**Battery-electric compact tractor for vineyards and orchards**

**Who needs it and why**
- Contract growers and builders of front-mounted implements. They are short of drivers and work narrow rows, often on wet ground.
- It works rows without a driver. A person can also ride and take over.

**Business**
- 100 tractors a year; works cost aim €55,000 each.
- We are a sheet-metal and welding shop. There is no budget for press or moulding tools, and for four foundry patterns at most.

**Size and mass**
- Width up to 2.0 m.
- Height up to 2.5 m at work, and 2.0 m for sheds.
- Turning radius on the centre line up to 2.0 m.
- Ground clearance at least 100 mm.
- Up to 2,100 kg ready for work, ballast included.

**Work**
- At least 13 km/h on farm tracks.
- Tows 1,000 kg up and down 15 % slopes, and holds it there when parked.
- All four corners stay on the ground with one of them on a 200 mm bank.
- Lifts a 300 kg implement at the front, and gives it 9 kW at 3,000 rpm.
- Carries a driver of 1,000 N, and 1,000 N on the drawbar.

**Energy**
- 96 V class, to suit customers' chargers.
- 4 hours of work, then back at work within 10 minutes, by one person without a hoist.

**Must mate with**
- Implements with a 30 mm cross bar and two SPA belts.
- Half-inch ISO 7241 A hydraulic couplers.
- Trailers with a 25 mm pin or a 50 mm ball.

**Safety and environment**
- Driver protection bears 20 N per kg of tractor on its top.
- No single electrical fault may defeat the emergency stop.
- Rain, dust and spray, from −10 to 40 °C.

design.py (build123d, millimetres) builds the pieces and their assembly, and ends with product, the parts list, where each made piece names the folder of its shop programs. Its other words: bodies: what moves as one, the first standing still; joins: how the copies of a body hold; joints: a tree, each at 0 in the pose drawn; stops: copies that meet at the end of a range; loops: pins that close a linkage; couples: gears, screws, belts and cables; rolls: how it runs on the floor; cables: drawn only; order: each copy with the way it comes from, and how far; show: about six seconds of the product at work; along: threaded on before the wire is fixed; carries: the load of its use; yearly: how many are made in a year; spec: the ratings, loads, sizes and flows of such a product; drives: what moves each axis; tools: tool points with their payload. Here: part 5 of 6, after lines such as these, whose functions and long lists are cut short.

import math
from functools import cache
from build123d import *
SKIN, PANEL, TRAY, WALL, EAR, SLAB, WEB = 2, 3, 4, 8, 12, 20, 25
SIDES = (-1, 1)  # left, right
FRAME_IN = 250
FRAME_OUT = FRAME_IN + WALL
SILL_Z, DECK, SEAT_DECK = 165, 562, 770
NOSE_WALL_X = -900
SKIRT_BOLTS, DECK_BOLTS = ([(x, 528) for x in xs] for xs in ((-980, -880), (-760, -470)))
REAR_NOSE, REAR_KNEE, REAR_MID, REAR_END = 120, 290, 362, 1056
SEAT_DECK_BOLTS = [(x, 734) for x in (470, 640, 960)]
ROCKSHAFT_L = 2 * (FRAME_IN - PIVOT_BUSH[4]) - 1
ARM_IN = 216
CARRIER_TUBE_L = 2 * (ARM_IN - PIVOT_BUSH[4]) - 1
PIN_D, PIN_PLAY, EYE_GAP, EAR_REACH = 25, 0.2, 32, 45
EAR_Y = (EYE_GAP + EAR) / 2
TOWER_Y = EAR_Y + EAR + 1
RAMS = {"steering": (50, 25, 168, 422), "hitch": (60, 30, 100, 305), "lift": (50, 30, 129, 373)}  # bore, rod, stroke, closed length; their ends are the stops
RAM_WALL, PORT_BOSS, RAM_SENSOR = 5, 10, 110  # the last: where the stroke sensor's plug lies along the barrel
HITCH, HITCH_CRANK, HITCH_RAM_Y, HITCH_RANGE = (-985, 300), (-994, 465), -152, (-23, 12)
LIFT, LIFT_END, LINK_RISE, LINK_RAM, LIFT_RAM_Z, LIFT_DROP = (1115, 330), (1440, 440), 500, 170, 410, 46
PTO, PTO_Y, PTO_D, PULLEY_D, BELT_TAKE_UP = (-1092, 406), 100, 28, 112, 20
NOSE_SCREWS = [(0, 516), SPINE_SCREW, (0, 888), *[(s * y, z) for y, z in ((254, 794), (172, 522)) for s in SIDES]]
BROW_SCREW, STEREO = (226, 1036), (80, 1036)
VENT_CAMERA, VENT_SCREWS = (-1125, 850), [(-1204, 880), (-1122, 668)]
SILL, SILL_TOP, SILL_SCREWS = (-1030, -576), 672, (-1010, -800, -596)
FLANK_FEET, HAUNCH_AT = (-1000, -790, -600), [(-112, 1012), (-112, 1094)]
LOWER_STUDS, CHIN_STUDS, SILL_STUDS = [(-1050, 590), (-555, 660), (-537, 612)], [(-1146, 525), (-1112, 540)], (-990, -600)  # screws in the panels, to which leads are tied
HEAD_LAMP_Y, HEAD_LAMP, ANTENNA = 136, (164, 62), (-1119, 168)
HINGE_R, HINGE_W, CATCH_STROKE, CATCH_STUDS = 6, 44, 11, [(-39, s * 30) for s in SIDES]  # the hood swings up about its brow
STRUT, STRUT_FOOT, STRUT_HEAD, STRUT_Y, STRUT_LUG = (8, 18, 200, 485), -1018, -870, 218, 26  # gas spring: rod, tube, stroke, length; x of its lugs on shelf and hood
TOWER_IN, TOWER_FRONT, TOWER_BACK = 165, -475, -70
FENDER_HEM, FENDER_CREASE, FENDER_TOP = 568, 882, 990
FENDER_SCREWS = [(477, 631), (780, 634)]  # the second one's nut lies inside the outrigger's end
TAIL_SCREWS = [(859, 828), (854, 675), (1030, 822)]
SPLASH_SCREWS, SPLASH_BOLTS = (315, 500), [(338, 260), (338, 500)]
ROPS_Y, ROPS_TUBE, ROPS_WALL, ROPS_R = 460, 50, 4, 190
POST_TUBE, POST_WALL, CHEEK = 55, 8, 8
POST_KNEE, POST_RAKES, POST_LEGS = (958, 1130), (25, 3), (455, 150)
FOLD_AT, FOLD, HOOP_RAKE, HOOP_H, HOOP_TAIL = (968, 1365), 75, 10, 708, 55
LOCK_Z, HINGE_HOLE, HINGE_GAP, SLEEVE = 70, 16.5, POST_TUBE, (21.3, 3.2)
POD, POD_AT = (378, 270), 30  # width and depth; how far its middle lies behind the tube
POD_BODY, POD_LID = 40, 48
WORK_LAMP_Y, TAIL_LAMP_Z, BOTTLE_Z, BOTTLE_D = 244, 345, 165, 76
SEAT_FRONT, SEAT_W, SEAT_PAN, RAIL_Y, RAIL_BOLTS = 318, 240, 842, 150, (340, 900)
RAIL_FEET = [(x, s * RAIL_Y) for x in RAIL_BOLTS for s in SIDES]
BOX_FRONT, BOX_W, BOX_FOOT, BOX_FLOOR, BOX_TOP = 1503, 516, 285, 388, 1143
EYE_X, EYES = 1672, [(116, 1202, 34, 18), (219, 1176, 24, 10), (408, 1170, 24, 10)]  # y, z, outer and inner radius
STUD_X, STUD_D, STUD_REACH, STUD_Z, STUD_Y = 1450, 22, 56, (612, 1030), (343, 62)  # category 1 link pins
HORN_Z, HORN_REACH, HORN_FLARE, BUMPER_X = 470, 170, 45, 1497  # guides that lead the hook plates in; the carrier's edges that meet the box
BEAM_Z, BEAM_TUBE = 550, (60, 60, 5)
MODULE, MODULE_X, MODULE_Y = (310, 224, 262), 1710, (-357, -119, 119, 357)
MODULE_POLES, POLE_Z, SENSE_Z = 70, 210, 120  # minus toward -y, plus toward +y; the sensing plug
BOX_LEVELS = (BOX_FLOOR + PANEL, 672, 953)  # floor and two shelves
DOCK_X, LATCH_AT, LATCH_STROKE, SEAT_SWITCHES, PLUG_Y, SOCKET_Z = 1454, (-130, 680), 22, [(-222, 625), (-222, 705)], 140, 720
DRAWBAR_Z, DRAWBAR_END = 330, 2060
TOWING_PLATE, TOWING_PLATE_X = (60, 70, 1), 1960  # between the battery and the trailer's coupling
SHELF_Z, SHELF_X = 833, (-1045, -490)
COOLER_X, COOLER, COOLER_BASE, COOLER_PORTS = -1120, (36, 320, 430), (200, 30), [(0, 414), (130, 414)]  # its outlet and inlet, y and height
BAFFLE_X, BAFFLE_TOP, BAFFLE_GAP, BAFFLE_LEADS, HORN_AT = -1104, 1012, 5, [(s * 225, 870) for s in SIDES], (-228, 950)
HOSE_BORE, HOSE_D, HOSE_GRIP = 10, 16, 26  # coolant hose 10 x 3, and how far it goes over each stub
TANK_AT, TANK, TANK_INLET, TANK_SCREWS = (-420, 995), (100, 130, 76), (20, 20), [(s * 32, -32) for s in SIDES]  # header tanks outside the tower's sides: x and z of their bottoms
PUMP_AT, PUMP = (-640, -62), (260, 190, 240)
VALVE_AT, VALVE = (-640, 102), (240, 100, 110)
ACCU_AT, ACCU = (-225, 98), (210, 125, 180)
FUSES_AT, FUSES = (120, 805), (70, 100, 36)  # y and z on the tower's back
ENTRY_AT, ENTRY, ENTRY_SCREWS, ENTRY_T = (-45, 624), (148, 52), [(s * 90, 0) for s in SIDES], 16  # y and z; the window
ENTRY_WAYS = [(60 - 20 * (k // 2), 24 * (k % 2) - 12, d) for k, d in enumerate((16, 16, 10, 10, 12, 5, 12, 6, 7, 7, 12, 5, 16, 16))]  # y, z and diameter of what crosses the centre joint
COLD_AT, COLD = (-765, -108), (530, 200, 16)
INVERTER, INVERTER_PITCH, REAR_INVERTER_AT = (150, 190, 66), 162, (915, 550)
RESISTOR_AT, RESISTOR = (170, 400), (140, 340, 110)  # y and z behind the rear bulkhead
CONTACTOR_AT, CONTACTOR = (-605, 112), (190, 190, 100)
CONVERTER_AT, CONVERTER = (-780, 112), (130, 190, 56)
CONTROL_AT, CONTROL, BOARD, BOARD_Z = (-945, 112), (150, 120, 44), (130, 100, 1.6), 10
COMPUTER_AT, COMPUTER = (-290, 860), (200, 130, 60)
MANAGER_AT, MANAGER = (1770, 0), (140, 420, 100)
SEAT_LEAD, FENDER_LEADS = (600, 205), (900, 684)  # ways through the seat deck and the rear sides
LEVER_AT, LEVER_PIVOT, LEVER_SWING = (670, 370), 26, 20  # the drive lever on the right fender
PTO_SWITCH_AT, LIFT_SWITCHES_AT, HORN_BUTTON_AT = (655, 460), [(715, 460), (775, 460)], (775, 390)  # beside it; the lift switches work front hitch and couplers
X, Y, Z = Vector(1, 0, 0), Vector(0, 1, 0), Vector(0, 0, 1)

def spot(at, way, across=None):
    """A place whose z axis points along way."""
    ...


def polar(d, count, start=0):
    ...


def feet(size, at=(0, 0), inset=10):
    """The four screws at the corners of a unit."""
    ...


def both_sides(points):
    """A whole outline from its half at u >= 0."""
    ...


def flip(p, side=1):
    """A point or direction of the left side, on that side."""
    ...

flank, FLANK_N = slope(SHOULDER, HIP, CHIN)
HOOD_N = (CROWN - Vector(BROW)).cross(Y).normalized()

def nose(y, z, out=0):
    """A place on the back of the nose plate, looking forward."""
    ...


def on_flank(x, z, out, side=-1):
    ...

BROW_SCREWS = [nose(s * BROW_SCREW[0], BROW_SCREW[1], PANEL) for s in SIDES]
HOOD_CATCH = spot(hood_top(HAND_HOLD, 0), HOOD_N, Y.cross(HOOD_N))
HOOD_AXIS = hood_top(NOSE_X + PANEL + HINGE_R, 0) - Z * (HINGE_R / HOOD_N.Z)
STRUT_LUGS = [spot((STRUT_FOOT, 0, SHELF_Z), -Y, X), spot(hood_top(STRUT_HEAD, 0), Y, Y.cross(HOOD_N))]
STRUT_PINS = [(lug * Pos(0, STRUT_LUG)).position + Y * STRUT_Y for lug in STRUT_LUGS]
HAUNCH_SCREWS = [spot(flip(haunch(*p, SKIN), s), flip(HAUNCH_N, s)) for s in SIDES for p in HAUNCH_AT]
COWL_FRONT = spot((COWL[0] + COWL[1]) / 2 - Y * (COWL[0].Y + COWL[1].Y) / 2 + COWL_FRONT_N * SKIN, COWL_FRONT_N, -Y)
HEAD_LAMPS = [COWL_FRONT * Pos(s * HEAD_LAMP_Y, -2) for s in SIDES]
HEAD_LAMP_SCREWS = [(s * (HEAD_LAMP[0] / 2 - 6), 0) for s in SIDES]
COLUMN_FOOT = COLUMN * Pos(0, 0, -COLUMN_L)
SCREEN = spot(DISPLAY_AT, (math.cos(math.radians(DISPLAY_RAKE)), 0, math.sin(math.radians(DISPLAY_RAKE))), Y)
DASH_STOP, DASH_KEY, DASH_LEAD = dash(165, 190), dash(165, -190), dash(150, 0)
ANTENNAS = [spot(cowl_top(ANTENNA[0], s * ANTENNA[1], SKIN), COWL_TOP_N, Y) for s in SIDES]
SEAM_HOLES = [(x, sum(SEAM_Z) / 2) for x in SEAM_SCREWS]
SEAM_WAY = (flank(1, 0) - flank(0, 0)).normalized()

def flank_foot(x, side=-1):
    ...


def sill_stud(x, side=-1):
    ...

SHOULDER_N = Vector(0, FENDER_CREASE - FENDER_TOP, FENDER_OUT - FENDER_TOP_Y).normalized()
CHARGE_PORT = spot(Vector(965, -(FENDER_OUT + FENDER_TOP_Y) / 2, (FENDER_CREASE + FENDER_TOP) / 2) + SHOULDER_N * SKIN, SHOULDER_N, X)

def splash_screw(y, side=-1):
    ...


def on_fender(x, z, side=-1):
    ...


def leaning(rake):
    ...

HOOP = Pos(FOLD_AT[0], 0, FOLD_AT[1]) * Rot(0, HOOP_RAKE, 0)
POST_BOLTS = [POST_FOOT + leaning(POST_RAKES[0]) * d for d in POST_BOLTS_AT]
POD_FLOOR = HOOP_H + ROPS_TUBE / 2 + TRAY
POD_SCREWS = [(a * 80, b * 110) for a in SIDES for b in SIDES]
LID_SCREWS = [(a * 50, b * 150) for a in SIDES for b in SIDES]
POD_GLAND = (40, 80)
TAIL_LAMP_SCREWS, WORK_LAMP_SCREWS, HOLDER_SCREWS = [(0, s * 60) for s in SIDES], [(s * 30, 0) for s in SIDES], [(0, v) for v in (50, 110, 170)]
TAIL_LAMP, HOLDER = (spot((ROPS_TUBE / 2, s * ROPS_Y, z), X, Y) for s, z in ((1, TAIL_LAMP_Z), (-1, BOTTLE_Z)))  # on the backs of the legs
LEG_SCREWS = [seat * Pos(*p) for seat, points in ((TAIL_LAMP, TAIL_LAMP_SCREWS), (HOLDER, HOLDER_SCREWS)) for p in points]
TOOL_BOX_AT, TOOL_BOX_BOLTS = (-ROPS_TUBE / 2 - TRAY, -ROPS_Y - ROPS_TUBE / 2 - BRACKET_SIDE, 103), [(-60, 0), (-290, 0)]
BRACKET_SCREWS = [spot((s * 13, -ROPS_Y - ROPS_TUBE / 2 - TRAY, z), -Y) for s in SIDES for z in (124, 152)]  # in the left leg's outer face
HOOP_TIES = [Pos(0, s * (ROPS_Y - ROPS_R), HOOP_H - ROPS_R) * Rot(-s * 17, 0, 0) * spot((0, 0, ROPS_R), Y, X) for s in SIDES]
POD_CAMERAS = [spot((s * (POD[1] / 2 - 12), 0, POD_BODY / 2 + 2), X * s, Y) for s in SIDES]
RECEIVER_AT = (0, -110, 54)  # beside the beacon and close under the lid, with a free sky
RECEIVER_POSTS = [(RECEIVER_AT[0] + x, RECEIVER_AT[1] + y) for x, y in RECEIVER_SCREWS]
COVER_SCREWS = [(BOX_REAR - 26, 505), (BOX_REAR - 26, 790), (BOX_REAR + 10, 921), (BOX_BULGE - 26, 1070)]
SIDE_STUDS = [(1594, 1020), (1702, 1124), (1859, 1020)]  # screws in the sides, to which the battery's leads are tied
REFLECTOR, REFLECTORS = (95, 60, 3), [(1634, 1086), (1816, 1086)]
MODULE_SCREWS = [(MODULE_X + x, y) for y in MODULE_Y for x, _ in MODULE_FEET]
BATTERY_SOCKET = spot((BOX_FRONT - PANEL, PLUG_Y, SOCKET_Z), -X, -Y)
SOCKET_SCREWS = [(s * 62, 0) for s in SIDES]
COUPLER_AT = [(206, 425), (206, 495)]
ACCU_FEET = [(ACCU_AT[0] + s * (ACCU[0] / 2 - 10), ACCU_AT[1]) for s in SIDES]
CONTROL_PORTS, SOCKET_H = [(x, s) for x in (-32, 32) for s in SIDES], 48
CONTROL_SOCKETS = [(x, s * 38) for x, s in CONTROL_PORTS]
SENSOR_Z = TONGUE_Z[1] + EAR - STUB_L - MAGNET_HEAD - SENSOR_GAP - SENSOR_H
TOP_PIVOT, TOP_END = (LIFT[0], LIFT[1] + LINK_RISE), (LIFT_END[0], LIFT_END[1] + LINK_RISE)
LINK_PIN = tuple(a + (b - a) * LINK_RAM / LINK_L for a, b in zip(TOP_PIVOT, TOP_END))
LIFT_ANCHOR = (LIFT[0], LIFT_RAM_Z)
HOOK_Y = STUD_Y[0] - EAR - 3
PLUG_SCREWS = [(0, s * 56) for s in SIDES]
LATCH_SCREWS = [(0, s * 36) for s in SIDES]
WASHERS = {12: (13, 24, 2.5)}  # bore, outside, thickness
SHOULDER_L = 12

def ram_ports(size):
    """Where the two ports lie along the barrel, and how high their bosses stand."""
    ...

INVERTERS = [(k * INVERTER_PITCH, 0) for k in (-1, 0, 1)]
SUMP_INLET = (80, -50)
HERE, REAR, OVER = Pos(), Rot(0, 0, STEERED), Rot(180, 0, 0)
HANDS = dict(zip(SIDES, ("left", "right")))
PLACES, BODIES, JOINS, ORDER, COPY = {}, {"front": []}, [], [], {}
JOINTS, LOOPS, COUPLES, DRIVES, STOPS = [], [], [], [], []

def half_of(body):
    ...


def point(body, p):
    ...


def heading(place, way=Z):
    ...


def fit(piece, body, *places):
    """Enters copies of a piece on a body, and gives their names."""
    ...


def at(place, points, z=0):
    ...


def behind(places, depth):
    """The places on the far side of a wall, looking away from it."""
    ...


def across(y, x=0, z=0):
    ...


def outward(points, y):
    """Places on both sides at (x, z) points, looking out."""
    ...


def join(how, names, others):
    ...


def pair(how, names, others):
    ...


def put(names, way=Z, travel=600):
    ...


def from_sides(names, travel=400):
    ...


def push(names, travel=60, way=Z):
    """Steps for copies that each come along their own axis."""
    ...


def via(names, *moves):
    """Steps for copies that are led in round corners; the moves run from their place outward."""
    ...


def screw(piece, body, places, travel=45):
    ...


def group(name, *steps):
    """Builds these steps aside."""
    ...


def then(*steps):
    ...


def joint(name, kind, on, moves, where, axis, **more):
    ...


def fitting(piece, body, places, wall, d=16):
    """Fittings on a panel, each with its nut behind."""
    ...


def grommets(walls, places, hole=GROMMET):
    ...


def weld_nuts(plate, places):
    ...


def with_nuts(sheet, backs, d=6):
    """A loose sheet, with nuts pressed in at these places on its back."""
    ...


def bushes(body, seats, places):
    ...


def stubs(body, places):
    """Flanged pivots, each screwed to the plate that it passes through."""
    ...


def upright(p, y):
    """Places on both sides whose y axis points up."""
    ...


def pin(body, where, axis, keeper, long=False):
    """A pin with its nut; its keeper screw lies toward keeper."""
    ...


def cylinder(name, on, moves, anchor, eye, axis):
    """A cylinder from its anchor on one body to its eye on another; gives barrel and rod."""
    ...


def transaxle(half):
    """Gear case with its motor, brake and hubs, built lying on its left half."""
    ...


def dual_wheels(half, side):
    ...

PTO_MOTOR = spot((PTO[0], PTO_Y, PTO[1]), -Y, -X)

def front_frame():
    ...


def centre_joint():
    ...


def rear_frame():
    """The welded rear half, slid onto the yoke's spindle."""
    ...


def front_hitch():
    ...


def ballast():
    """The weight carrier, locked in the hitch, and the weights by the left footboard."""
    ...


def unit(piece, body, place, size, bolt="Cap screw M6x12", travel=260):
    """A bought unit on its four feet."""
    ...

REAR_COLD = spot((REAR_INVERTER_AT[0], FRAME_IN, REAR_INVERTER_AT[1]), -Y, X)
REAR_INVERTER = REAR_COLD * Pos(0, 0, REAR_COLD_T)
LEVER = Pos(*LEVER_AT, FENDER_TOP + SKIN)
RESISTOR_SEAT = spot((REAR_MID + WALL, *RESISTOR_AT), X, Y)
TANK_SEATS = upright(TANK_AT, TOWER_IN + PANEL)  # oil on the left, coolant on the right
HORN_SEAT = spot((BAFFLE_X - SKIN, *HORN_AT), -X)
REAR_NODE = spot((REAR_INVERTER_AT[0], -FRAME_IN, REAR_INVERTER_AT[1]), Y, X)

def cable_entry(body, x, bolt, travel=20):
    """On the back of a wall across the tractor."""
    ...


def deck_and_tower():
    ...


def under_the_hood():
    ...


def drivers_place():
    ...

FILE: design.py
def hood():
    """It swings up about its brow on a gas spring, and lays bare the service switch and both header tanks."""
    skin, cowl = fit("Hood", "hood"), fit("Cowl", "hood")
    lamp_screws = [p for lamp in HEAD_LAMPS for p in at(lamp, HEAD_LAMP_SCREWS, 4)]
    lenses = [name for kind in ("Marker", "Roof") for hand in HANDS.values() for name in fit(f"{kind} lens {hand}", "hood")]
    knuckles = [HOOD_AXIS + Y * s * BROW_SCREW[0] for s in SIDES]
    leaves = fit("Hood leaf", "hood", *[spot(p, -Y, Y.cross(HOOD_N)) for p in knuckles]), fit("Fixed leaf", "front", *[spot(p, Y, -Z) for p in knuckles])
    catch = fit("Catch body", "hood", HOOD_CATCH) + fit("Catch bolt", "hood catch", HOOD_CATCH)
    lug = fit("Strut lug", "hood", Pos(0, STRUT_Y + (SHOULDER_L + WALL) / 2, 0) * STRUT_LUGS[1])
    studs = fit("Clinch stud M4x12", "hood", *[p * OVER for p in at(HOOD_CATCH, CATCH_STUDS, SKIN)])
    join("press", studs, skin)
    join("weld", cowl + leaves[0] + lug, skin)
    join("glue", lenses, cowl)
    (foot, head), (_, _, stroke, length) = STRUT_PINS, STRUT
    reach, arms = foot - head, [math.hypot(p.X - HOOD_AXIS.X, p.Z - HOOD_AXIS.Z) for p in STRUT_PINS]
    spread = lambda side: math.degrees(math.acos((arms[0] ** 2 + arms[1] ** 2 - side ** 2) / (2 * arms[0] * arms[1])))
    swing, out, seat = round(spread(length) - spread(reach.length) - 0.01, 2), reach.length - length + stroke, spot(head, Y, reach)
    strut = fit("Strut tube", "hood strut", seat) + fit("Strut rod", "hood strut rod", seat * Pos(out, 0))
    joint("hood", "hinge", "front", "hood", HOOD_AXIS, -Y, range=[0, swing], after={"hood catch": CATCH_STROKE}, holds_by=[catch[1], "Dash-1"])
    joint("hood catch", "slide", "hood", "hood catch", HOOD_CATCH.position, HOOD_N.cross(Y), range=[0, CATCH_STROKE], holds_by=catch)
    joint("strut head", "hinge", "hood", "hood strut", head, Y)
    joint("strut stroke", "slide", "hood strut", "hood strut rod", head, reach.normalized(), range=[round(-out, 2), round(stroke - out, 2)])
    LOOPS.append({"between": ["hood strut rod", "front"], "at": point("front", foot), "axis": heading(HERE, Y)})
    STOPS.extend([{"joint": "hood", "at": 0, "between": [*skin, "Dash-1"]}, {"joint": "hood", "at": swing, "between": strut}])
    built = group("hood", put(skin), put(with_nuts(cowl, behind(lamp_screws, 4 + SKIN), 4), Z, 80), *[put(list(hinge), -Z, 30) for hinge in zip(*leaves)], push(studs, 15, -Z), put(lug, -Z, 30),
                  *[via([name], Y * s * -50, -Z * 150) for name, s in zip(lenses, SIDES)], put(lenses[2:], -Z, 120),
                  screw("Head lamp", "hood", HEAD_LAMPS), screw("Button screw M4x10", "hood", lamp_screws, 15),
                  fitting("Antenna", "hood", ANTENNAS, SKIN), fitting("Bullet camera", "hood", [COWL_FRONT * Pos(0, 10)], SKIN),
                  put(strut, -Y, 40), screw("Shoulder screw", "hood", [spot(head + Y * SHOULDER_L / 2, -Y)], 30))
    then(put(built, Z, 400), [{"put": catch, "path": [heading(HERE, move) for move in (HOOD_N * -15, HOOD_N.cross(Y) * 200, -Z * 150, -Y * 400)]}],
         screw("Lock nut M4", "hood", behind(at(HOOD_CATCH, CATCH_STUDS), 3), 12), screw("Shoulder screw", "front", [spot(foot - Y * SHOULDER_L / 2, Y)], 30),
         put(fit("Nose plate", "front"), -X, 60), screw("Button screw M6x10", "front", [nose(*p, PANEL) for p in NOSE_SCREWS], 15), screw("Button screw M6x12", "front", BROW_SCREWS, 25))


def side_panels():
    for s, hand in HANDS.items():
        on = lambda points, out: [on_flank(*p, out, s) for p in points]
        panel, vent, lower, sill = (fit(f"{piece} {hand}", "front") for piece in ("Side panel", "Vent", "Lower panel", "Sill"))
        camera = fitting("Row camera" if s > 0 else "Bullet camera", "front", [spot(flip(flank(*VENT_CAMERA), s), flip(FLANK_N, s), flip(SEAM_WAY, s) * s)], SKIN)
        strip = fit("Seam strip", "front", spot(flip(flank(*SEAM_HOLES[0], 1.5 * SKIN), s), flip(FLANK_N, s) * -s, flip(SEAM_WAY, s)))
        sill_holes, sill_studs = [(x, SILL_TOP + 18) for x in SILL_SCREWS], [sill_stud(x, s) for x in SILL_STUDS]
        side = group(f"{hand} side panel", put(with_nuts(panel, behind(on(CHIN_STUDS, 0), 0))), put(with_nuts(vent, behind(on(VENT_SCREWS[1:], 0), SKIN)), flip(-FLANK_N, s), 20),
                     screw("Button screw M6x10", "front", on(VENT_SCREWS[1:] + CHIN_STUDS, SKIN), 15), camera)
        then(put(with_nuts(lower, behind(on(sill_holes + SEAM_HOLES + LOWER_STUDS, 0), SKIN)), Y * s, 100), screw("Hex bolt M6x12", "front", [flank_foot(x, s) for x in FLANK_FEET], 15),
             screw("Button screw M6x10", "front", on(LOWER_STUDS, 0), 15),
             put(with_nuts(sill, behind(sill_studs, SKIN)), Y * s, 60), screw("Button screw M6x10", "front", on(sill_holes, SKIN) + sill_studs, 15),
             put(side, Y * s, 100), put(strip, flip(FLANK_N, s), 20), screw("Button screw M6x12", "front", on(SEAM_HOLES, 2 * SKIN) + on(VENT_SCREWS[:1], SKIN), 20),
             screw("Button screw M6x10", "front", HAUNCH_SCREWS[len(HAUNCH_AT) * (s > 0):][:len(HAUNCH_AT)], 20))
    then(from_sides(fit("Skirt", "front", *across(FRAME_OUT + TRAY + SKIN / 2)), 30), screw("Button screw M8x16", "front", outward(SKIRT_BOLTS, FRAME_OUT + TRAY + SKIN), 20))


def battery_lift():
    """A parallelogram that keeps the carrier upright."""
    on_axis = lambda p: (p[0], 0, p[1])
    shaft, arms = fit("Rockshaft", "lift", spot(on_axis(LIFT), Y)), fit("Lift arm", "lift", *across(ARM_IN + EAR / 2))
    tube, masts, beam = fit("Carrier tube", "carrier", spot(on_axis(LIFT_END), Y)), fit("Mast", "carrier", *across(TOWER_Y)), fit("Carrier beam", "carrier", Pos(LIFT_END[0], 0, BEAM_Z))
    hooks, dock, drawbar = fit("Hook plate", "carrier", *across(HOOK_Y)), fit("Dock plate", "carrier", Pos(DOCK_X, 0, 0)), fit("Drawbar", "carrier", Pos(0, 0, DRAWBAR_Z))
    links, middle = fit("Top link", "top link", *across(EAR_Y)), (Vector(on_axis(LINK_PIN)) + Vector(on_axis(TOP_END))) / 2
    web = fit("Link web", "top link", spot(middle, Y.cross(middle - Vector(on_axis(TOP_END))), middle - Vector(on_axis(TOP_END))))
    join("weld", arms, shaft)
    join("weld", masts, tube + beam + drawbar)
    join("weld", hooks + dock, beam)
    rule = fit("Towing plate", "carrier", Pos(TOWING_PLATE_X, 0, DRAWBAR_Z + SLAB))
    join("glue", rule, drawbar)
    join("weld", links, web)
    latch_face, plug_face = spot((DOCK_X, *LATCH_AT), -X, Y), Pos(LIFT_END[0], PLUG_Y, BEAM_Z + BEAM_TUBE[1] / 2)
    latch = fit("Latch body", "carrier", latch_face) + fit("Latch bolt", "latch", latch_face)
    carrier = group("carrier", put(tube), from_sides(masts, 220), put(beam, Y, 420), put(drawbar, -Z, 30), push(rule, 10), from_sides(hooks, 30), put(dock, Z, 60), bushes("carrier", tube, upright(LIFT_END, CARRIER_TUBE_L / 2)),
                    put(latch, -X, 60), screw("Cap screw M6x12", "carrier", at(latch_face, LATCH_SCREWS, 6), 20), screw("Dock plug", "carrier", [plug_face]),
                    screw("Cap screw M5x12", "carrier", at(plug_face, PLUG_SCREWS, 5), 20), fitting("Seat switch", "carrier", [spot((DOCK_X + WALL, *p), X) for p in SEAT_SWITCHES], WALL, 18))
    lift = group("lift arms", put(shaft), from_sides(arms, 60), bushes("lift", shaft, upright(LIFT, ROCKSHAFT_L / 2)))
    joint("battery lift", "hinge", "rear", "lift", on_axis(LIFT), Y, range=[0, LIFT_DROP])
    joint("carrier pivot", "hinge", "lift", "carrier", on_axis(LIFT_END), Y)
    joint("top link pivot", "hinge", "rear", "top link", on_axis(TOP_PIVOT), Y)
    joint("latch", "slide", "carrier", "latch", latch_face.position, -X, range=[0, LATCH_STROKE])
    LOOPS.append({"between": ["top link", "carrier"], "at": point("rear", on_axis(TOP_END)), "axis": heading(REAR, Y)})
    ram = cylinder("lift", "rear", "top link", on_axis(LIFT_ANCHOR), on_axis(LINK_PIN), -Y)
    DRIVES.extend([{"joint": "battery lift", "by": ram, "rated": 3900, "peak": 4100, "speed": 9}, {"joint": "latch", "by": latch, "rated": 200, "peak": 300, "speed": 20}])
    spacers = fit("Eye spacer", "rear", *upright(LIFT_ANCHOR, EYE_GAP / 2))
    then(put(lift, X, 200), stubs("rear", upright(LIFT, FRAME_OUT)), put(spacers, X, 100), put(ram, X, 200), pin("rear", on_axis(LIFT_ANCHOR), Y, -X, True),
         put(group("top link", put(web), from_sides(links, 20)), Z, 160), pin("rear", on_axis(TOP_PIVOT), Y, -X, True), pin("top link", on_axis(LINK_PIN), Y, -Z),
         put(carrier, X, 200), stubs("lift", upright(LIFT_END, ARM_IN + EAR)), pin("carrier", on_axis(TOP_END), Y, -Z, True))


def seat_deck():
    deck, walls = fit("Seat deck", "rear"), fit("Console wall", "rear", *across(FRAME_IN + PANEL / 2))
    ledges = fit("Fender ledge", "rear", *across(FRAME_IN + PANEL + 18, 0, FENDER_TOP))
    join("weld", walls, deck)
    pair("weld", ledges, walls)
    seat = [name for piece in ("Seat frame", "Seat cushion", "Seat back", "Seat lever", "Belt buckle") for name in fit(piece, "rear")]
    then(via(fit("Rear cold plate", "rear", REAR_COLD), -Y * 60, -Z * 35, -X * 280, Z * 500),
         cable_entry("rear", REAR_MID + WALL, "Cap screw M6x25"), unit("Brake resistor", "rear", RESISTOR_SEAT, RESISTOR, travel=40),
         unit("Inverter", "rear", REAR_INVERTER, INVERTER, "Cap screw M6x30", 60), unit("Rear node", "rear", REAR_NODE, INVERTER, travel=60),
         put(group("seat deck", put(deck), weld_nuts(deck, at(HERE, RAIL_FEET, SEAT_DECK)), put(walls, Z, 30), from_sides(ledges, 20), grommets(deck, at(HERE, [SEAT_LEAD], SEAT_DECK))), Z, 100),
         screw("Button screw M8x12", "rear", outward(SEAT_DECK_BOLTS, FRAME_OUT + TRAY), 20),
         put(seat, Z, 400), *[via(fit("Hex bolt M8x16", "rear", *across(RAIL_Y, x, SEAT_DECK + 5)), Z * 19, X * way * 90, Z * 300) for x, way in zip(RAIL_BOLTS, SIDES)])

def controls():
    """On the right fender, under the driver's hand at any lock."""
    parts = fit("Lever base", "rear", LEVER) + fit("Drive lever", "drive lever", LEVER)
    joint("drive lever", "hinge", "rear", "drive lever", (LEVER * Pos(0, 0, LEVER_PIVOT)).position, Y, range=[-LEVER_SWING, LEVER_SWING], holds_by=parts)
    switches = {"PTO switch": [PTO_SWITCH_AT], "Lift switch": LIFT_SWITCHES_AT, "Horn button": [HORN_BUTTON_AT]}
    return (put(parts, Z, 40) + screw("Panel nut M22", "rear", behind([LEVER], SKIN))
            + [step for piece, points in switches.items() for step in fitting(piece, "rear", at(HERE, points, FENDER_TOP + SKIN), SKIN, 22)])


def fenders():
    for s, hand in HANDS.items():
        fender, front, tail, back = (fit(f"Fender{part} {hand}", "rear") for part in ("", " front", " tail", " back"))
        pair("weld", fender + tail, front + back)
        port = spot(flip(CHARGE_PORT.position, s), flip(SHOULDER_N, s))
        socket = fitting("Charge socket", "rear", [port], SKIN, 40) if s < 0 else fitting("Stop button", "rear", [port], SKIN, 22)
        splash, front_screws = fit(f"Splash wall {hand}", "rear"), [splash_screw(y, s) for y in SPLASH_SCREWS]
        then(put(with_nuts(splash, behind(front_screws, SKIN + PANEL)), Y * s, 320),
             screw("Button screw M8x12", "rear", [spot((x, s * (FRAME_OUT + PANEL), z), Y * s) for x, z in SPLASH_BOLTS], 20),
             put(group(f"{hand} fender", put(fender), put(front, -X, 30), controls() if s > 0 else []), Y * s, 340),
             screw("Button screw M6x10", "rear", [on_fender(*p, s) for p in FENDER_SCREWS] + front_screws, 15),
             put(group(f"{hand} fender tail", put(tail), put(back, X, 30), socket), X, 260), screw("Button screw M6x10", "rear", [on_fender(*p, s) for p in TAIL_SCREWS], 15))


def sensor_pod(bracket):
    pod = HOOP * Pos(POD_AT, 0, POD_FLOOR)
    body, inserts, top = fit("Pod body", "hoop", pod), fit("Insert", "hoop", *behind(at(pod, POD_SCREWS), 0)), pod * Pos(0, 0, POD_BODY)
    join("press", inserts, body)  # knurled, and set with heat
    lid = group("pod lid", put(fit("Pod lid", "hoop", top)), fitting("Beacon", "hoop", [top * Pos(0, 0, POD_LID)], 3))
    built = group("pod", put(body), push(inserts, 15), fitting("Bullet camera", "hoop", [pod * seat * Pos(0, 0, 3) for seat in POD_CAMERAS], 3),
                  screw("Receiver", "hoop", [pod * Pos(RECEIVER_AT)]), screw("Tapping screw 4.2x13", "hoop", at(pod, RECEIVER_POSTS, RECEIVER_AT[2] + 4), 25),
                  put(lid, leaning(HOOP_RAKE), 40), screw("Tapping screw 4.2x16", "hoop", behind(at(top, LID_SCREWS), 6), 60))
    return put(built, leaning(HOOP_RAKE), 30) + screw("Cap screw M5x12", "hoop", behind(at(pod, POD_SCREWS), TRAY), 20) + grommets(bracket, behind(at(pod, [POD_GLAND]), TRAY))


def roll_bar():
    grip, washer_t = HINGE_GAP + 2 * WALL, WASHERS[12][2]
    beside = lambda s, y: [HOOP * Pos(0, s * ROPS_Y + k * y, 0) for k in SIDES]
    for s, hand in HANDS.items():
        post, plates = fit("Post", "rear", Pos(0, s * ROPS_Y, 0)), fit("Hinge plate", "rear", *beside(s, (HINGE_GAP + WALL) / 2))
        sleeves = fit("Post sleeve", "rear", *[spot(p + Y * s * ROPS_Y, Y) for p in POST_BOLTS])
        stop = fit("Fold stop", "rear", HOOP * Pos(-ROPS_TUBE / 2, s * ROPS_Y, 0))
        join("weld", plates + sleeves, post)
        join("weld", plates, stop)
        inner, outer = ([spot(p + Y * s * (ROPS_Y + k * (POST_TUBE / 2 + CHEEK)), Y * s * k) for p in POST_BOLTS] for k in SIDES)
        then(put(group(f"{hand} post", put(post), push(sleeves, 60), from_sides(plates, 20), put(stop, -X, 40)), leaning(POST_RAKES[0]), 200),
             screw("Washer M12", "rear", inner + outer, 10), screw("Hex bolt M12x100", "rear", [p * Pos(0, 0, washer_t) for p in inner], 110),
             screw("Lock nut M12", "rear", [p * Pos(0, 0, washer_t) for p in outer], 30))
    hoop, bracket, box = fit("Hoop", "hoop", HOOP), fit("Pod bracket", "hoop", HOOP), HOOP * Pos(TOOL_BOX_AT)
    tabs = [HOOP * place for place in across(WORK_LAMP_Y, 10, HOOP_H - ROPS_TUBE / 2)]
    lamp_tabs, shelf = fit("Lamp tab", "hoop", *tabs), fit("Box bracket", "hoop", box)
    join("weld", bracket + lamp_tabs, hoop)
    ties = fit("Cable tie", "hoop", *[HOOP * place for place in HOOP_TIES])
    join("tie", ties, hoop)
    lamps = [tab * spot((0, 0, -71), -X, Y) for tab in tabs]
    holder, bottle = fit("Extinguisher holder", "hoop", HOOP * HOLDER), fit("Extinguisher", "hoop", HOOP * HOLDER * spot((0, 0, BOTTLE_D / 2 + 8), Y, X))
    join("rests", bottle, holder)  # it stands in the cup, and a toggle draws the strap tight
    built = group("hoop", put(hoop), push(bracket, 80), push(lamp_tabs, 20, -Z), push(shelf, 20, -X), screw("Button screw M6x10", "hoop", [HOOP * place for place in BRACKET_SCREWS], 15),
                  [{"put": ties, "in_place": "tied"}], sensor_pod(bracket),
                  screw("Work lamp", "hoop", lamps, 20), screw("Button screw M6x16", "hoop", [p for lamp in lamps for p in behind(at(lamp, WORK_LAMP_SCREWS), TRAY)], 25),
                  screw("Tail lamp", "hoop", [HOOP * TAIL_LAMP], 20), push(holder, 20), screw("Button screw M4x10", "hoop", [HOOP * p * Pos(0, 0, 4) for p in LEG_SCREWS], 15), push(bottle, 260),
                  screw("Tool box", "hoop", [box], 20), screw("Button screw M6x16", "hoop", behind(at(box, TOOL_BOX_BOLTS), TRAY), 25))
    pivots = [HOOP * spot((0, s * (ROPS_Y + grip / 2), 0), Y * s) for s in SIDES]
    washers = fit("Hinge washer", "rear", *[HOOP * spot((0, s * ROPS_Y + k * ROPS_TUBE / 2, 0), Y * k) for s in SIDES for k in SIDES])
    then(put(built, leaning(HOOP_RAKE), 200), put(washers, X, 120), screw("Hex bolt M16x100", "rear", pivots, 110), screw("Lock nut M16", "rear", behind(pivots, grip), 30))
    for (s, hand), pivot in zip(HANDS.items(), pivots):
        place = Pos(leaning(HOOP_RAKE) * LOCK_Z) * pivot
        lock = fit("Fold lock pin", f"{hand} lock", place)
        then(push(lock, 100))
        joint(f"{hand} lock", "slide", "rear", f"{hand} lock", place.position, Y * s, range=[0, 100], loose=True)
    joint("roll bar", "hinge", "rear", "hoop", (FOLD_AT[0], 0, FOLD_AT[1]), Y, range=[0, FOLD], after={f"{hand} lock": 100 for hand in HANDS.values()}, holds_by=["Fold lock pin-1", "Hoop-1"])
    STOPS.extend({"joint": "roll bar", "at": angle, "between": ["Hoop-1", "Fold stop-1"]} for angle in (0, FOLD))


def battery():
    front, sides, lid = fit("Box front", "battery"), fit("Box side", "battery", *across(BOX_W + PANEL / 2)), fit("Box lid", "battery")
    shelves = fit("Box shelf", "battery", *[Pos(0, 0, z) for z in BOX_LEVELS[1:]])
    dividers, bar = fit("Box divider", "battery", *[Pos(0, 0, z) for z in BOX_LEVELS[:2]]), fit("Lifting bar", "battery", Pos(EYE_X, 0, 0))
    eyes = [(s, y, z) for s in SIDES for y, z in zip(STUD_Y, STUD_Z)]
    lugs = fit("Battery lug", "battery", *[Pos(STUD_X, s * y, z) for s, y, z in eyes])
    studs = fit("Battery stud", "battery", *[spot((STUD_X, s * (y + EAR / 2), z), Y * -s) for s, y, z in eyes])
    keeper = fit("Latch keeper", "battery", spot((BOX_FRONT - PANEL, *LATCH_AT), -X, Y))
    horns = fit("Guide horn", "battery", *[spot((BOX_FRONT - PANEL, s * (STUD_Y[0] - EAR / 2), HORN_Z), Z * s, X) for s in SIDES])
    join("weld", sides, front + shelves + bar + lid)
    ribs = [fit("Box rib", "battery", *across(y, 0, z)) for y, z in zip(STUD_Y, BOX_LEVELS)]
    uprights = [[divider, *both] for divider, both in zip(dividers, ribs)]
    join("weld", lugs + horns + keeper + shelves + uprights[0] + uprights[1], front)
    join("weld", uprights[0], shelves[:1])
    join("weld", uprights[1], shelves)
    pair("weld", studs, lugs)
    join("weld", lid, front + bar)
    cover, cover_screws = fit("Box cover", "battery"), outward(COVER_SCREWS, BOX_W + PANEL)
    ties, reflectors = outward(SIDE_STUDS, BOX_W + PANEL), fit("Reflector", "battery", *outward(REFLECTORS, BOX_W + PANEL))
    nutted = [with_nuts([side], behind(ties[k:k + len(SIDE_STUDS)], PANEL))[0] for side, k in zip(sides, (0, len(SIDE_STUDS)))]
    pair("glue", reflectors, [side for side in sides for _ in REFLECTORS])
    modules = []
    for z in BOX_LEVELS[1::-1]:
        modules += put(fit("Cell module", "battery", *[Pos(MODULE_X, y, z) for y in MODULE_Y]), X, 420) + screw("Hex bolt M8x16", "battery", behind(at(HERE, MODULE_SCREWS, z), PANEL), 25)
    hooked = [group(f"battery hook {k + 1}", put([lug]), push([stud], 60, -Z)) for k, (lug, stud) in enumerate(zip(lugs, studs))]
    manager = Pos(*MANAGER_AT, BOX_LEVELS[2])
    built = group("battery", put(with_nuts(front, behind(at(BATTERY_SOCKET, SOCKET_SCREWS), PANEL))), put(uprights[0], Z, 20), put(shelves[:1], X, 400), put(uprights[1], Z, 20),
                  put(with_nuts(shelves[1:], behind(at(manager, feet(MANAGER)), PANEL)), X, 400), from_sides(nutted, 30), put(bar, Z, 100), put(lid, Z, 120),
                  *[put(hook_group, -X, 30) for hook_group in hooked], put(keeper + horns, -X, 30), screw("Dock socket", "battery", [BATTERY_SOCKET], 20),
                  screw("Cap screw M6x12", "battery", at(BATTERY_SOCKET, SOCKET_SCREWS, 5), 20),
                  screw("Button screw M6x16", "battery", ties, 20), push(reflectors, 10),
                  put(fit("Battery manager", "battery", manager), X, 320),
                  *[via(fit("Hex bolt M6x12", "battery", manager * Pos(x, y, 5)), Z * 15, Y * math.copysign(40, y), X * 400) for x, y in feet(MANAGER)], modules,
                  put(with_nuts(cover, behind(cover_screws, PANEL + SKIN + 0.2)), X, 120), screw("Button screw M6x12", "battery", cover_screws, 20))
    joint("battery", "slide", "carrier", "battery", (STUD_X, 0, STUD_Z[0]), Z, range=[0, 850], comes_out=True, holds_by=["Latch bolt-1", *keeper], after={"latch": LATCH_STROKE})
    STOPS.append({"joint": "battery", "at": 0, "between": [studs[0], "Hook plate-1"]})
    then([{**put(built, Z, 110)[0], "aside": {"Latch bolt-1": heading(REAR, -X * LATCH_STROKE)}}])


front_frame()
centre_joint()
rear_frame()
for axle_half in ("front", "rear"):
    then(transaxle(axle_half))
front_hitch()
battery_lift()
deck_and_tower()
under_the_hood()
hood()
side_panels()
seat_deck()
drivers_place()
roll_bar()
fenders()
then(*[dual_wheels(half, s) for half in ("front", "rear") for s in SIDES])
ballast()
battery()


# ---------------------------------------------------------------- cables and hoses

HIGH, LOW, EARTH, OIL, WATER = "orange rubber", "black rubber", "#3c5a28 rubber", "#26262a rubber", "blue rubber"
CABLES, SLACK = [], None


def lead(d, finish, *route):
    """A cable along corners, each rounded; a name in the route is the body that the corners after it are tied to. At SLACK it hangs free, in a loop between two ties."""
    runs, body = [[]], "front"
    for item in route:
        if item is SLACK:
            runs.append([])
        elif isinstance(item, str):
            body = item
        else:
            runs[-1].append((body, Vector(point(body, item))))
    tie = lambda body, p, leg: [body, [round(c, 1) for c in p], [round(c, 3) for c in leg.normalized()]]
    through = []
    for ties in runs:
        legs = [b[1] - a[1] for a, b in zip(ties, ties[1:])]
        through.append(tie(*ties[0], legs[0]))
        for k, ((body, p), a, b) in enumerate(zip(ties[1:], legs, legs[1:])):
            room = min(a.length * (0.48 if k else 0.95), b.length * (0.48 if k < len(legs) - 2 else 0.95))
            back = min(room, max(d, 3.6 * d * math.tan(math.radians(a.get_angle(b)) / 2)))
            through += [tie(body, p - a.normalized() * back, a), tie(body, p + b.normalized() * back, b)]
        through.append(tie(*ties[-1], legs[-1]))
    CABLES.append({"d": d, "finish": finish, "through": through})


def ends(place, *heights, x=0, y=0):
    return [(place * Pos(x, y, z)).position for z in heights]


def over_the_joint(slot, x, forward=False):
    """From x inside the tower through both entry frames, in a slack loop above the steering axis; there the oil hoses wear burst sleeves."""
    y, z = (a + b for a, b in zip(ENTRY_AT, ENTRY_WAYS[slot]))
    runs = [["front", (x, y, z), (-15, y, z)], ["yoke", (100, y, z + 120)], ["rear", (215, y, z), (480, y, z)]]
    way = -1 if forward else 1
    return [item for body, *points in runs[::way] for item in (body, *points[::way])]


def to_carrier(y, z):
    """Through the rear wall and in a sag to the battery carrier."""
    return [(1010, y, z), (1130, y, z), "lift", (1235, y, 480), "carrier"]


def to_hitch(y):
    """Down behind the nose wall, and in a loop under its edge to a tie on the rockshaft, which the hitch's swing moves by 5 mm at most toward or from the frame's."""
    return [(-848, y, 541), (-848, y, 320), SLACK, "hitch", (HITCH[0] + 42, y, HITCH[1] + 5)]


def to_hood(s, k):
    """In a loop that lies along the hood's hinge, and on to the opening under the cowl."""
    y = 6 * k
    return [(-1090, s * (186 - y), 1040), (-1165, s * (186 - y), 1040), SLACK, "hood", (-1172, s * (54 + y), 1064), (-1125, s * (54 + y), 1068)]


def from_controller(port, k, rise=1000):
    """Up out of one of the controller's four plugs, where the harness's branches meet."""
    x, y = (a + b + c for a, b, c in zip(CONTROL_AT, CONTROL_SOCKETS[port], polar(11, 6)[k]))
    return [(x, y, SHELF_Z + CONTROL[2] + SKIN + SOCKET_H), (x, y, rise)]


def ram_port(name, k, *places):
    """Points beside a cylinder's first or second port, or its sensor's plug."""
    x = (*ram_ports(RAMS[name])[0], RAM_SENSOR)[k]
    return [(half_of(name).inverse() * PLACES[f"{name.capitalize()} barrel"][0] * Pos(x, y, z)).position for y, z in places]


def power_cables():
    top, studs, (box_x, box_y) = SHELF_Z + CONTACTOR[2], SHELF_Z + COLD[2] + INVERTER[2] + 10, CONTACTOR_AT
    back, row = box_x + CONTACTOR[0] / 2 - 2, COLD_AT[1]
    inverters = [COLD_AT[0] + x for x, _ in INVERTERS]
    for k, s in enumerate(SIDES):
        lead(16, HIGH, (back, 60, 865 + 30 * k), (-395 + 25 * k, 60, 865 + 30 * k), *over_the_joint(k, -395 + 25 * k), (690, 60 + 25 * k, 585), *to_carrier(115 + 30 * k, 580),
             (1330, PLUG_Y + 20 * s, 630), (LIFT_END[0] - 28, PLUG_Y + 20 * s, 630))
        lead(10, HIGH, (back, 90, 865 + 30 * k), (-430 + 18 * k, 90, 865 + 30 * k), *over_the_joint(2 + k, -430 + 18 * k), (740, 20, 595), *ends(REAR_INVERTER, 160, 76, x=20 * s, y=55))
        for n, x in enumerate(inverters):
            u, v, z = box_x - 60 + 22 * n, 40 + 22 * k, 1050 - 14 * (2 * n + k)
            lead(10, HIGH, (u, v, top), (u, v, z), (x + 20 * s, row + 55, z), (x + 20 * s, row + 55, studs))
        lead(8, HIGH, (-850 + 20 * k, 143, 740), (-850 + 20 * k, 205, 740), (-800 + 20 * k, 245, 870 + 20 * k), (-670, 245, 870 + 20 * k), (-670, box_y + 93, 870 + 20 * k))  # fixed pack
        lead(10, HIGH, "rear", *ends(REAR_INVERTER, 70, x=31 * s, y=55), *ends(REAR_INVERTER, 70, x=62 * s, y=55), *ends(REAR_INVERTER, 125 + 14 * k, x=62 * s, y=20 - 14 * k),
             (740, 118 - 14 * k, 560), (590, 150 + 30 * k, 540), *ends(RESISTOR_SEAT, RESISTOR[2] + 60, RESISTOR[2], x=30 * k - 20, y=140))  # brake chopper
        lead(5, HIGH, (box_x - 93, box_y + 20 * s, 860), (CONVERTER_AT[0] + 63, box_y + 20 * s, 860))
    for k in (-1, 0, 1):  # the motors' phases
        pto, pump, front = ([(x + 40 * k, row - 55, z) for z in (studs, studs + 52)] for x in inverters)
        lead(8, HIGH, *pto, (-840, 9 * k - 190, 1050), (-560, 9 * k - 110, 1050), (-455, 9 * k - 40, 1000), (-455, 9 * k - 40, 541), (-740, 12 * k + 8, 541),
             *to_hitch(12 * k + 8), *[(PTO_MOTOR * Pos(x, -94, PTO_Y - 8 - 12 * k)).position for x in (-135, -42)])
        lead(8, HIGH, *pump, (30 * k - 745, -262, 977), (20 * k - 720, -228, 750), (12 * k - 685, -175, 750), (12 * k - 685, -125.3, 750))
        lead(8, HIGH, *front, (-420, 9 * k - 70, 977), (9 * k - 365, 20, 700), (9 * k - 365, 20, 436), (22 * k - 385, 195, 436), (22 * k - 385, 195, 392))
        lead(8, HIGH, "rear", *ends(REAR_INVERTER, 76, 108, x=40 * k, y=-55), (934 + 25 * k, 134, 392))
    lead(12, HIGH, (back, 120, 880), (-440, 120, 880), (-440, -85, 800), *over_the_joint(10, -440), (680, -60, 560), (850, -80, 580), (900, -110, 684), (900, -330, 684), *ends(CHARGE_PORT, -95, -45))


def battery_cables():
    """All eight modules lie in series: each row from its minus at -y to its plus at +y, and a link from the lower row's plus across to the upper row's minus."""
    face, (low, high) = MODULE_X + MODULE[0] / 2, [z + POLE_Z for z in BOX_LEVELS[:2]]
    x, y, top = face + 9, MODULE_Y[-1] + MODULE_POLES, BOX_LEVELS[2]
    side, front = MANAGER[1] / 2 - 2, MANAGER_AT[0] - MANAGER[0] / 2 + 2
    for z in (low, high):
        for a, b in zip(MODULE_Y, MODULE_Y[1:]):
            lead(16, HIGH, "battery", (x, a + MODULE_POLES + 11, z), (x, b - MODULE_POLES - 11, z))
    lead(16, HIGH, "battery", (x, y, low + 11), (x, y, 700), (x, -y, 740), (x, -y, high - 11))
    lead(16, HIGH, "battery", (x, y, high + 11), (x, y, top + 50), (1790, 320, top + 50), (1790, side, top + 50))  # plus
    lead(16, HIGH, "battery", (x, -y - 11, low), (x, -y - 70, low), (x, -y - 70, top + 70), (1770, -340, top + 70), (1770, -side, top + 70))  # minus
    for s in SIDES:
        lead(16, HIGH, "battery", (front, PLUG_Y + 10 * s, 1000), (1540, PLUG_Y + 10 * s, 1000), (1540, PLUG_Y + 10 * s, SOCKET_Z + 5), (BOX_FRONT - PANEL, PLUG_Y + 10 * s, SOCKET_Z + 5))
    # Each module's cell taps and thermistors have a lead of their own to the manager; its CAN, 12 V and pilot cores go to the dock
    for row, z in enumerate(BOX_LEVELS[:2]):
        for k, module_y in enumerate(MODULE_Y):
            way = module_y - math.copysign(30 + 8 * row, module_y)
            lead(5, LOW, "battery", (face + 5, module_y - math.copysign(15, module_y), z + SENSE_Z), (face + 21, way, z + SENSE_Z + 20), (face + 21, way, top + 30 + 20 * row),
                 (face + 5, 50 * k - 75, top + 30 + 20 * row), (MANAGER_AT[0] + MANAGER[0] / 2 - 2, 50 * k - 75, top + 30 + 20 * row))
    lead(5, LOW, "battery", (front, PLUG_Y - 35, 1000), (1525, PLUG_Y - 35, 1000), (1525, PLUG_Y - 35, SOCKET_Z + 20), (1525, PLUG_Y, SOCKET_Z - 14), (BOX_FRONT - PANEL, PLUG_Y, SOCKET_Z - 14))


def low_voltage_feeds():
    face, post_y, post_z = TOWER_BACK - FUSES[2], ACCU_AT[1] - 30, DECK + ACCU[2] + 10
    for k, s in enumerate(SIDES):
        post_x = ACCU_AT[0] + 45 * s
        lead(6, LOW, (-787.5 + 15 * k, 70, 889), (-787.5 + 15 * k, 70, 1070), (-400, post_y + 12 * k, 1070), (-340, post_y + 12 * k, 800 + 10 * k), (post_x, post_y, 800 + 10 * k), (post_x, post_y, post_z))
        lead(6, LOW, (post_x, post_y + 7, post_z - 5), (post_x, 145 - 20 * k, post_z - 5), (post_x, 145 - 20 * k, 792), (face, 145 - 20 * k, 792))
        lead(4, LOW, (face, 100 + 20 * k, 825), (-260, 100 + 20 * k, 825), (-400, 130, 1090), *from_controller(3, k, 1090)[::-1])
    lead(4, LOW, (face, 100, 845), (-150, 100, 845), (-200, 90, 1040), (-200, -190, 1060), *ends(DASH_KEY, -75, -47, x=6))  # the key works the fuse block's ignition relay
    lead(5, LOW, (face, 100, 770), (-138, 100, 770), (-138, -135, 770), (-230, -135, 770), (-230, -135, COMPUTER_AT[1] - COMPUTER[1] / 2))
    lead(5, LOW, (face, 140, 840), (-300, 140, 840), (-400, 140, 1095), (-1000, -30, 1040), (COOLER_X + 37, -30, 1000), (COOLER_X + 37, -30, DECK + 374))
    lead(4, LOW, (face, 120, 845), (-300, 120, 860), (-420, 140, 910), (CONTACTOR_AT[0] + CONTACTOR[0] / 2 - 2, 140, 910))  # the charge inlet's pilot works that relay too
    lead(7, LOW, (face, 118, 764), (-150, 118, 764), (-150, -65, 764), (-260, -65, 750), *over_the_joint(8, -260), (700, -100, 570), *ends(REAR_NODE, 110, 40, x=-50, y=-15))
    x, y = ACCU_FEET[0][0] - 4, ACCU_AT[1]
    lead(7, EARTH, (x, y, DECK + 11), (x, y, 636), *over_the_joint(9, x), (700, -120, 590), (800, -140, 590), *ends(REAR_NODE, 90, 11, x=-65, y=-81))  # bonds the two halves


def signal_cables():
    plugs = [(COLD_AT[0] + x, COLD_AT[1], SHELF_Z + COLD[2] + INVERTER[2] + 14) for x, _ in INVERTERS]
    above = lambda p, dx=0, z=24: [Vector(p) + Vector(dx, 0, z), Vector(p) + X * dx]
    down_the_tower = lambda y, x: [(-520, y, 1080), (x, y, 1040), (x, y, 720)]
    lead(4, LOW, *from_controller(0, 0, 975), *above(plugs[0], -12, 46))
    for a, b in zip(plugs, plugs[1:]):
        lead(4, LOW, *above(a, 12)[::-1], *above(b, -12))
    lead(4, LOW, *from_controller(0, 1, 1080), (-520, -80, 1080), (-330, -135, 1000), (-330, -135, 925))  # computer
    lead(4, LOW, *from_controller(0, 2, 1080), *down_the_tower(-80, -350), (-360, -85, 460), (-385, -125, 420), (-385, -125, 367.5))  # front brake
    lead(4, LOW, *from_controller(0, 3, 1080), *down_the_tower(0, -350), (-352, 0, 530), (-300, 0, 460), (-220, 0, 385), (-90, 0, 385), "yoke", (-50, 0, 440), (-50, 0, SENSOR_Z + 10), (-15, 0, SENSOR_Z + 10))
    lead(4, LOW, *from_controller(0, 4, 1000), (COOLER_X + 37, -45, 1000), (COOLER_X + 37, -45, DECK + 370))
    lead(4, LOW, *from_controller(1, 3, 1010), (-1040, -180, 1000), *ends(HORN_SEAT, -55, -22))
    for k, s in enumerate(SIDES):
        lead(4, LOW, *from_controller(1, k, 1030), *to_hood(s, 0), (-1085, s * HEAD_LAMP_Y, 1105), *ends(HEAD_LAMPS[1 - k], -52, -30))
        lead(4, LOW, *from_controller(2, k, 1100), (-560, s * 125, 1080), (-330, s * 125, 1065), (-270, s * 190, 1060), *ends((DASH_KEY, DASH_STOP)[k], -80, -47))
    lead(6, LOW, *from_controller(3, 2, 975), (-660, 170, 975), (-660, 170, SHELF_Z + CONTACTOR[2]))
    lead(7, LOW, *from_controller(3, 3, 965), (-880, 235, 965), (-860, 228, 780), (-760, 180, 700), (-712, 124, 720), (-712, 124, DECK + VALVE[2]))  # valves: CAN, supply and the coils' feed
    lead(5, LOW, *ends(DASH_STOP, -47, -80, x=6), (-330, 120, 1040), (-400, -85, 760), *over_the_joint(11, -400), (680, 20, 605), (850, 50, 605), (900, 110, 672), (900, 330, 672),
         *[flip(p) for p in ends(CHARGE_PORT, -95, -47)])  # both channels run on from one stop button to the other
    lead(4, LOW, *from_controller(1, 2, 1080), *down_the_tower(-60, -460), (-460, -60, 541), (-700, -75, 541), "hitch barrel", *ram_port("hitch", 2, (72, 40), (12.5, 40)))
    for x, y in CONTROL_SOCKETS:  # the sockets' pigtails
        lead(8, LOW, *ends(Pos(*CONTROL_AT, SHELF_Z), CONTROL[2] + SKIN - 10, BOARD_Z + BOARD[2], x=x, y=y))
    lead(5, LOW, *from_controller(2, 4, 1080), *down_the_tower(-45, -400), *over_the_joint(5, -360), (700, -120, 590), *ends(REAR_NODE, 110, 40, x=-50, y=-40))
    # motor encoders
    lead(5, LOW, *above(plugs[0], 0, 110)[::-1], (-520, -60, 1040), (-470, -20, 1000), (-470, -20, 541), (-740, 35, 541),
         *to_hitch(35), *[(PTO_MOTOR * Pos(x, -94, PTO_Y - 35)).position for x in (-135, -42)])
    lead(5, LOW, *above(plugs[2], 12, 70)[::-1], (-430, -50, 1000), (-385, 45, 700), (-385, 45, 436), (-385, 170, 436), (-385, 170, 392))
    lead(5, LOW, "rear", *ends(REAR_INVERTER, 80, 105, x=14), (960, 150, 440), (960, 150, 392))
    # cameras, antennas and display
    face = COMPUTER_AT[0] - COMPUTER[0] / 2
    from_computer = lambda k: [(face, -150 + 8 * (k % 3), 880 + 14 * (k // 3)), (face - 35 - 6 * k, -150 + 8 * (k % 3), 880 + 14 * (k // 3)), (face - 35 - 6 * k, -100, 1110)]
    lead(4, LOW, *from_computer(0), (-1000, 0, 1060), *ends(nose(0, STEREO[1] - 2, -PANEL), -80, -34))
    lead(4, LOW, *from_computer(1), (-1000, -150, 1060), *to_hood(-1, 2), (-1095, 0, 1115), *ends(COWL_FRONT * Pos(0, 10), -45, -22))
    for k, s in enumerate(SIDES):
        lead(4, LOW, *from_computer(2 + k), (-1000, s * 160, 1060), *to_hood(s, 1), (-1090, s * 110, 1080), *ends(ANTENNAS[k], -55, -16))
        lead(4, LOW, *from_computer(4 + k), (-1000, s * 185, 1040), (-1060, s * 195, 960), *[(BAFFLE_X + dx, *BAFFLE_LEADS[k]) for dx in (35, -20)], *ends(on_flank(*VENT_CAMERA, 0, s), -40, -22))
    lead(5, LOW, (-250, -135, 925), (-250, -135, 1010), *ends(DASH_LEAD, -70, 25), *ends(SCREEN, -32, 0, y=-55))


def rear_cables():
    node = lambda k, z=75: ends(REAR_NODE, 40, z, x=-45 + 18 * (k % 6), y=-60 + 40 * (k // 6))
    lead(5, LOW, "rear", *node(0), (900, 0, 540), *ends(REAR_INVERTER, 130, 80, x=-12))
    lead(4, LOW, "rear", *node(13), (934, -125, 420), (934, -125, 367.5))  # rear brake
    lead(4, LOW, "rear", *node(1), (860, -100, 730), (*SEAT_LEAD, 730), (*SEAT_LEAD, 810), (SEAT_LEAD[0], RAIL_Y + 30, 815))  # seat switch
    lead(5, LOW, "rear", *node(2), (890, -100, 684), (890, 320, 684), (720, LEVER_AT[1], 800), *ends(LEVER, -90, -22))
    switches = [Pos(*p, FENDER_TOP + SKIN) for p in (HORN_BUTTON_AT, *LIFT_SWITCHES_AT[::-1], PTO_SWITCH_AT)]
    lead(6, LOW, "rear", *node(14), (895, -100, 694), (895, 320, 694), (800, 380, 800), *ends(switches[0], -100, -47, x=5))
    for a, b in zip(switches, switches[1:]):  # its cores run on from switch to switch
        lead(5, LOW, "rear", *ends(a, -47, -75, x=-5), *ends(b, -75, -47, x=5))
    lead(4, LOW, "rear", *node(12), (800, -60, 560), (600, 110, 530), *ends(RESISTOR_SEAT, RESISTOR[2] + 40, RESISTOR[2], x=-40, y=140))  # brake chopper: CAN and supply
    lead(4, LOW, "rear", *node(7), (1010, -130, 505), (1110, -130, 505), "lift barrel", *ram_port("lift", 2, (90, 35), (12.5, 35)))
    lead(4, LOW, "rear", *node(9), *to_carrier(-130, 560), (1280, *LATCH_AT), (DOCK_X - 120, *LATCH_AT))
    for k, (y, z) in enumerate(SEAT_SWITCHES):
        lead(4, LOW, "rear", *node(10 + k), *to_carrier(-160 - 15 * k, 560), (1380, y, z), (DOCK_X + WALL - 30, y, z))
    lead(5, LOW, "rear", *node(8), *to_carrier(95, 520), (1340, PLUG_Y, 605), (LIFT_END[0] - 28, PLUG_Y, 605))
    on_hoop = lambda *points: [(HOOP * Pos(p)).position for p in points]
    inside, under = ROPS_Y - ROPS_TUBE / 2 - 4, HOOP_H - ROPS_TUBE / 2 - 4
    arch = lambda x, s: on_hoop(*[(x, s * (ROPS_Y - ROPS_R + (ROPS_R - 31) * math.cos(math.radians(a))), HOOP_H - ROPS_R + (ROPS_R - 31) * math.sin(math.radians(a))) for a in (0, 22, 44, 66)])

    def up_the_post(s, y):
        return [(900, s * 150, 684 + y), (900, s * 330, 684 + y), (790, s * (inside - 25), 900), (826, s * (inside + 18 + y), 970), (862, s * (inside + 18 + y), 1030), (935, s * (inside - 4), 1140), (995, s * (inside - 24), 1250), "hoop"]

    lamp_z, tail_z = under - 67, TAIL_LAMP_Z - 25
    lead(4, LOW, "rear", *node(4), *up_the_post(1, -8), *on_hoop((45, inside - 14, 60), (36, inside - 6, tail_z), (36, ROPS_Y - 13, tail_z)))
    lead(5, LOW, "rear", *node(3), *up_the_post(-1, -8), *on_hoop((45, 14 - inside, 60), (12, 2 - inside, 160)), *arch(12, -1)[:3], *on_hoop((-12, -WORK_LAMP_Y - 108, lamp_z), (-12, -WORK_LAMP_Y - 80, lamp_z)))
    lead(10, LOW, "hoop", *on_hoop(*[(-12, y, z) for y, z in both_sides([(WORK_LAMP_Y - 80, lamp_z), (WORK_LAMP_Y - 120, lamp_z), (40, under - 16)])]))  # from lamp to lamp
    gland = POD_AT + POD_GLAND[0], POD_GLAND[1]
    lead(6, LOW, (-210, -135, 795), (-210, -135, 740), (-300, -70, 700), *over_the_joint(7, -290), (700, 0, 600), (850, 40, 595), *up_the_post(1, 8), *on_hoop((45, inside - 24, 60), (0, inside - 2, 160)), *arch(0, 1),
         *on_hoop((34, ROPS_Y - ROPS_R, under - 4), (gland[0], 130, under - 4), (*gland, under), (*gland, POD_FLOOR + 25), (POD_AT + 40, -30, POD_FLOOR + 25), (POD_AT, RECEIVER_AT[1], POD_FLOOR + 25),
                  (POD_AT, RECEIVER_AT[1], POD_FLOOR + RECEIVER_AT[2])))
    branch = (*gland, POD_FLOOR)  # the pod's lead branches at its grommet
    for s in SIDES:
        lead(3, LOW, "hoop", *on_hoop(branch, (*gland, POD_FLOOR + POD_BODY / 2 + 2), (POD_AT + s * 60, 0, POD_FLOOR + POD_BODY / 2 + 2), (POD_AT + s * (POD[1] / 2 - 31), 0, POD_FLOOR + POD_BODY / 2 + 2)))
    lead(3, LOW, "hoop", *on_hoop(branch, (*gland, POD_FLOOR + 42), (POD_AT, 0, POD_FLOOR + 42), (POD_AT, 0, POD_FLOOR + POD_BODY + POD_LID - 22)))


def tank_inlet(s):
    return ends(TANK_SEATS[s > 0], -HOSE_GRIP - PANEL - 50, -HOSE_GRIP - PANEL, x=-s * TANK_INLET[0], y=TANK_INLET[1])


def tank_outlet(s):
    return [(TANK_SEATS[s > 0] * Pos(s * (TANK[0] / 2 + HOSE_GRIP + out), TANK_INLET[1], TANK[2] / 2)).position for out in (0, 54)]

def hoses():
    port = lambda k, z=700: [(VALVE_AT[0] - 88 + 16 * k, 72, DECK + 64), (VALVE_AT[0] - 88 + 16 * k, 72, z + 14 * (k % 4))]
    sump = Pos(*PUMP_AT, DECK + 110) * Pos(SUMP_INLET)
    lead(12, OIL, *port(0, 730), (-620, 40, 770), (-600, -60, 770), (-600, -60, DECK + 110))
    lead(12, OIL, *port(1, 730), (-470, 0, 760), (-400, -95, 800), *tank_inlet(-1))  # the return, through the filter
    lead(HOSE_D, OIL, *tank_outlet(-1), (-550, -227, 840), (-555, -215, 790), *ends(sump, 85, HOSE_GRIP))
    for k in (0, 1):
        lead(12, OIL, *port(2 + k), (-470, 50, 730 + 14 * k), (-400, 30 * k - 15, 730), *ends(COLUMN_FOOT, -180, -120, x=30 * k - 15, y=15))
        x = VALVE_AT[0] + 72 + 16 * k
        lead(12, OIL, (x, 92, DECK + 64), (x, 92, 680 + 14 * k), (-440, 70, 682 + 14 * k), (-350, 30 * k - 15, 690), *ends(COLUMN_FOOT, -190, -120, x=30 * k - 15, y=-15))  # to the steering ports
        lead(12, OIL, *port(4 + k), (-450 + 40 * k, 30, 700 + 14 * k), (-450 + 40 * k, 30, 575 - 90 * k), "steering barrel", *ram_port("steering", k, (0, 100), (0, 40)))
        lead(12, OIL, *port(6 + k), (-475, -20 - 30 * k, 728 + 14 * k), (-475, -70, 541), (-690 - 120 * k, -85, 541), "hitch barrel", *ram_port("hitch", k, (72, 40), (12.5, 40)))
        lead(12, OIL, *port(8 + k), (-470, 20, 700 + 14 * k), *over_the_joint(4 + 2 * k, -360), (800, -90 - 20 * k, 560), (1030, -90 - 20 * k, 520 + 80 * k), (1110, -90 - 20 * k, 520 + 80 * k),
             "lift barrel", *ram_port("lift", k, (90, 35), (12.5, 35)))
        y, z = COUPLER_AT[k]
        lead(12, OIL, *port(10 + k), (-476, 80 - 25 * k, 728 + 14 * k), (-476, 80 - 25 * k, 541), (-660, 150 + 20 * k, 541), (-780, y, z), (NOSE_WALL_X + 30, y, z))
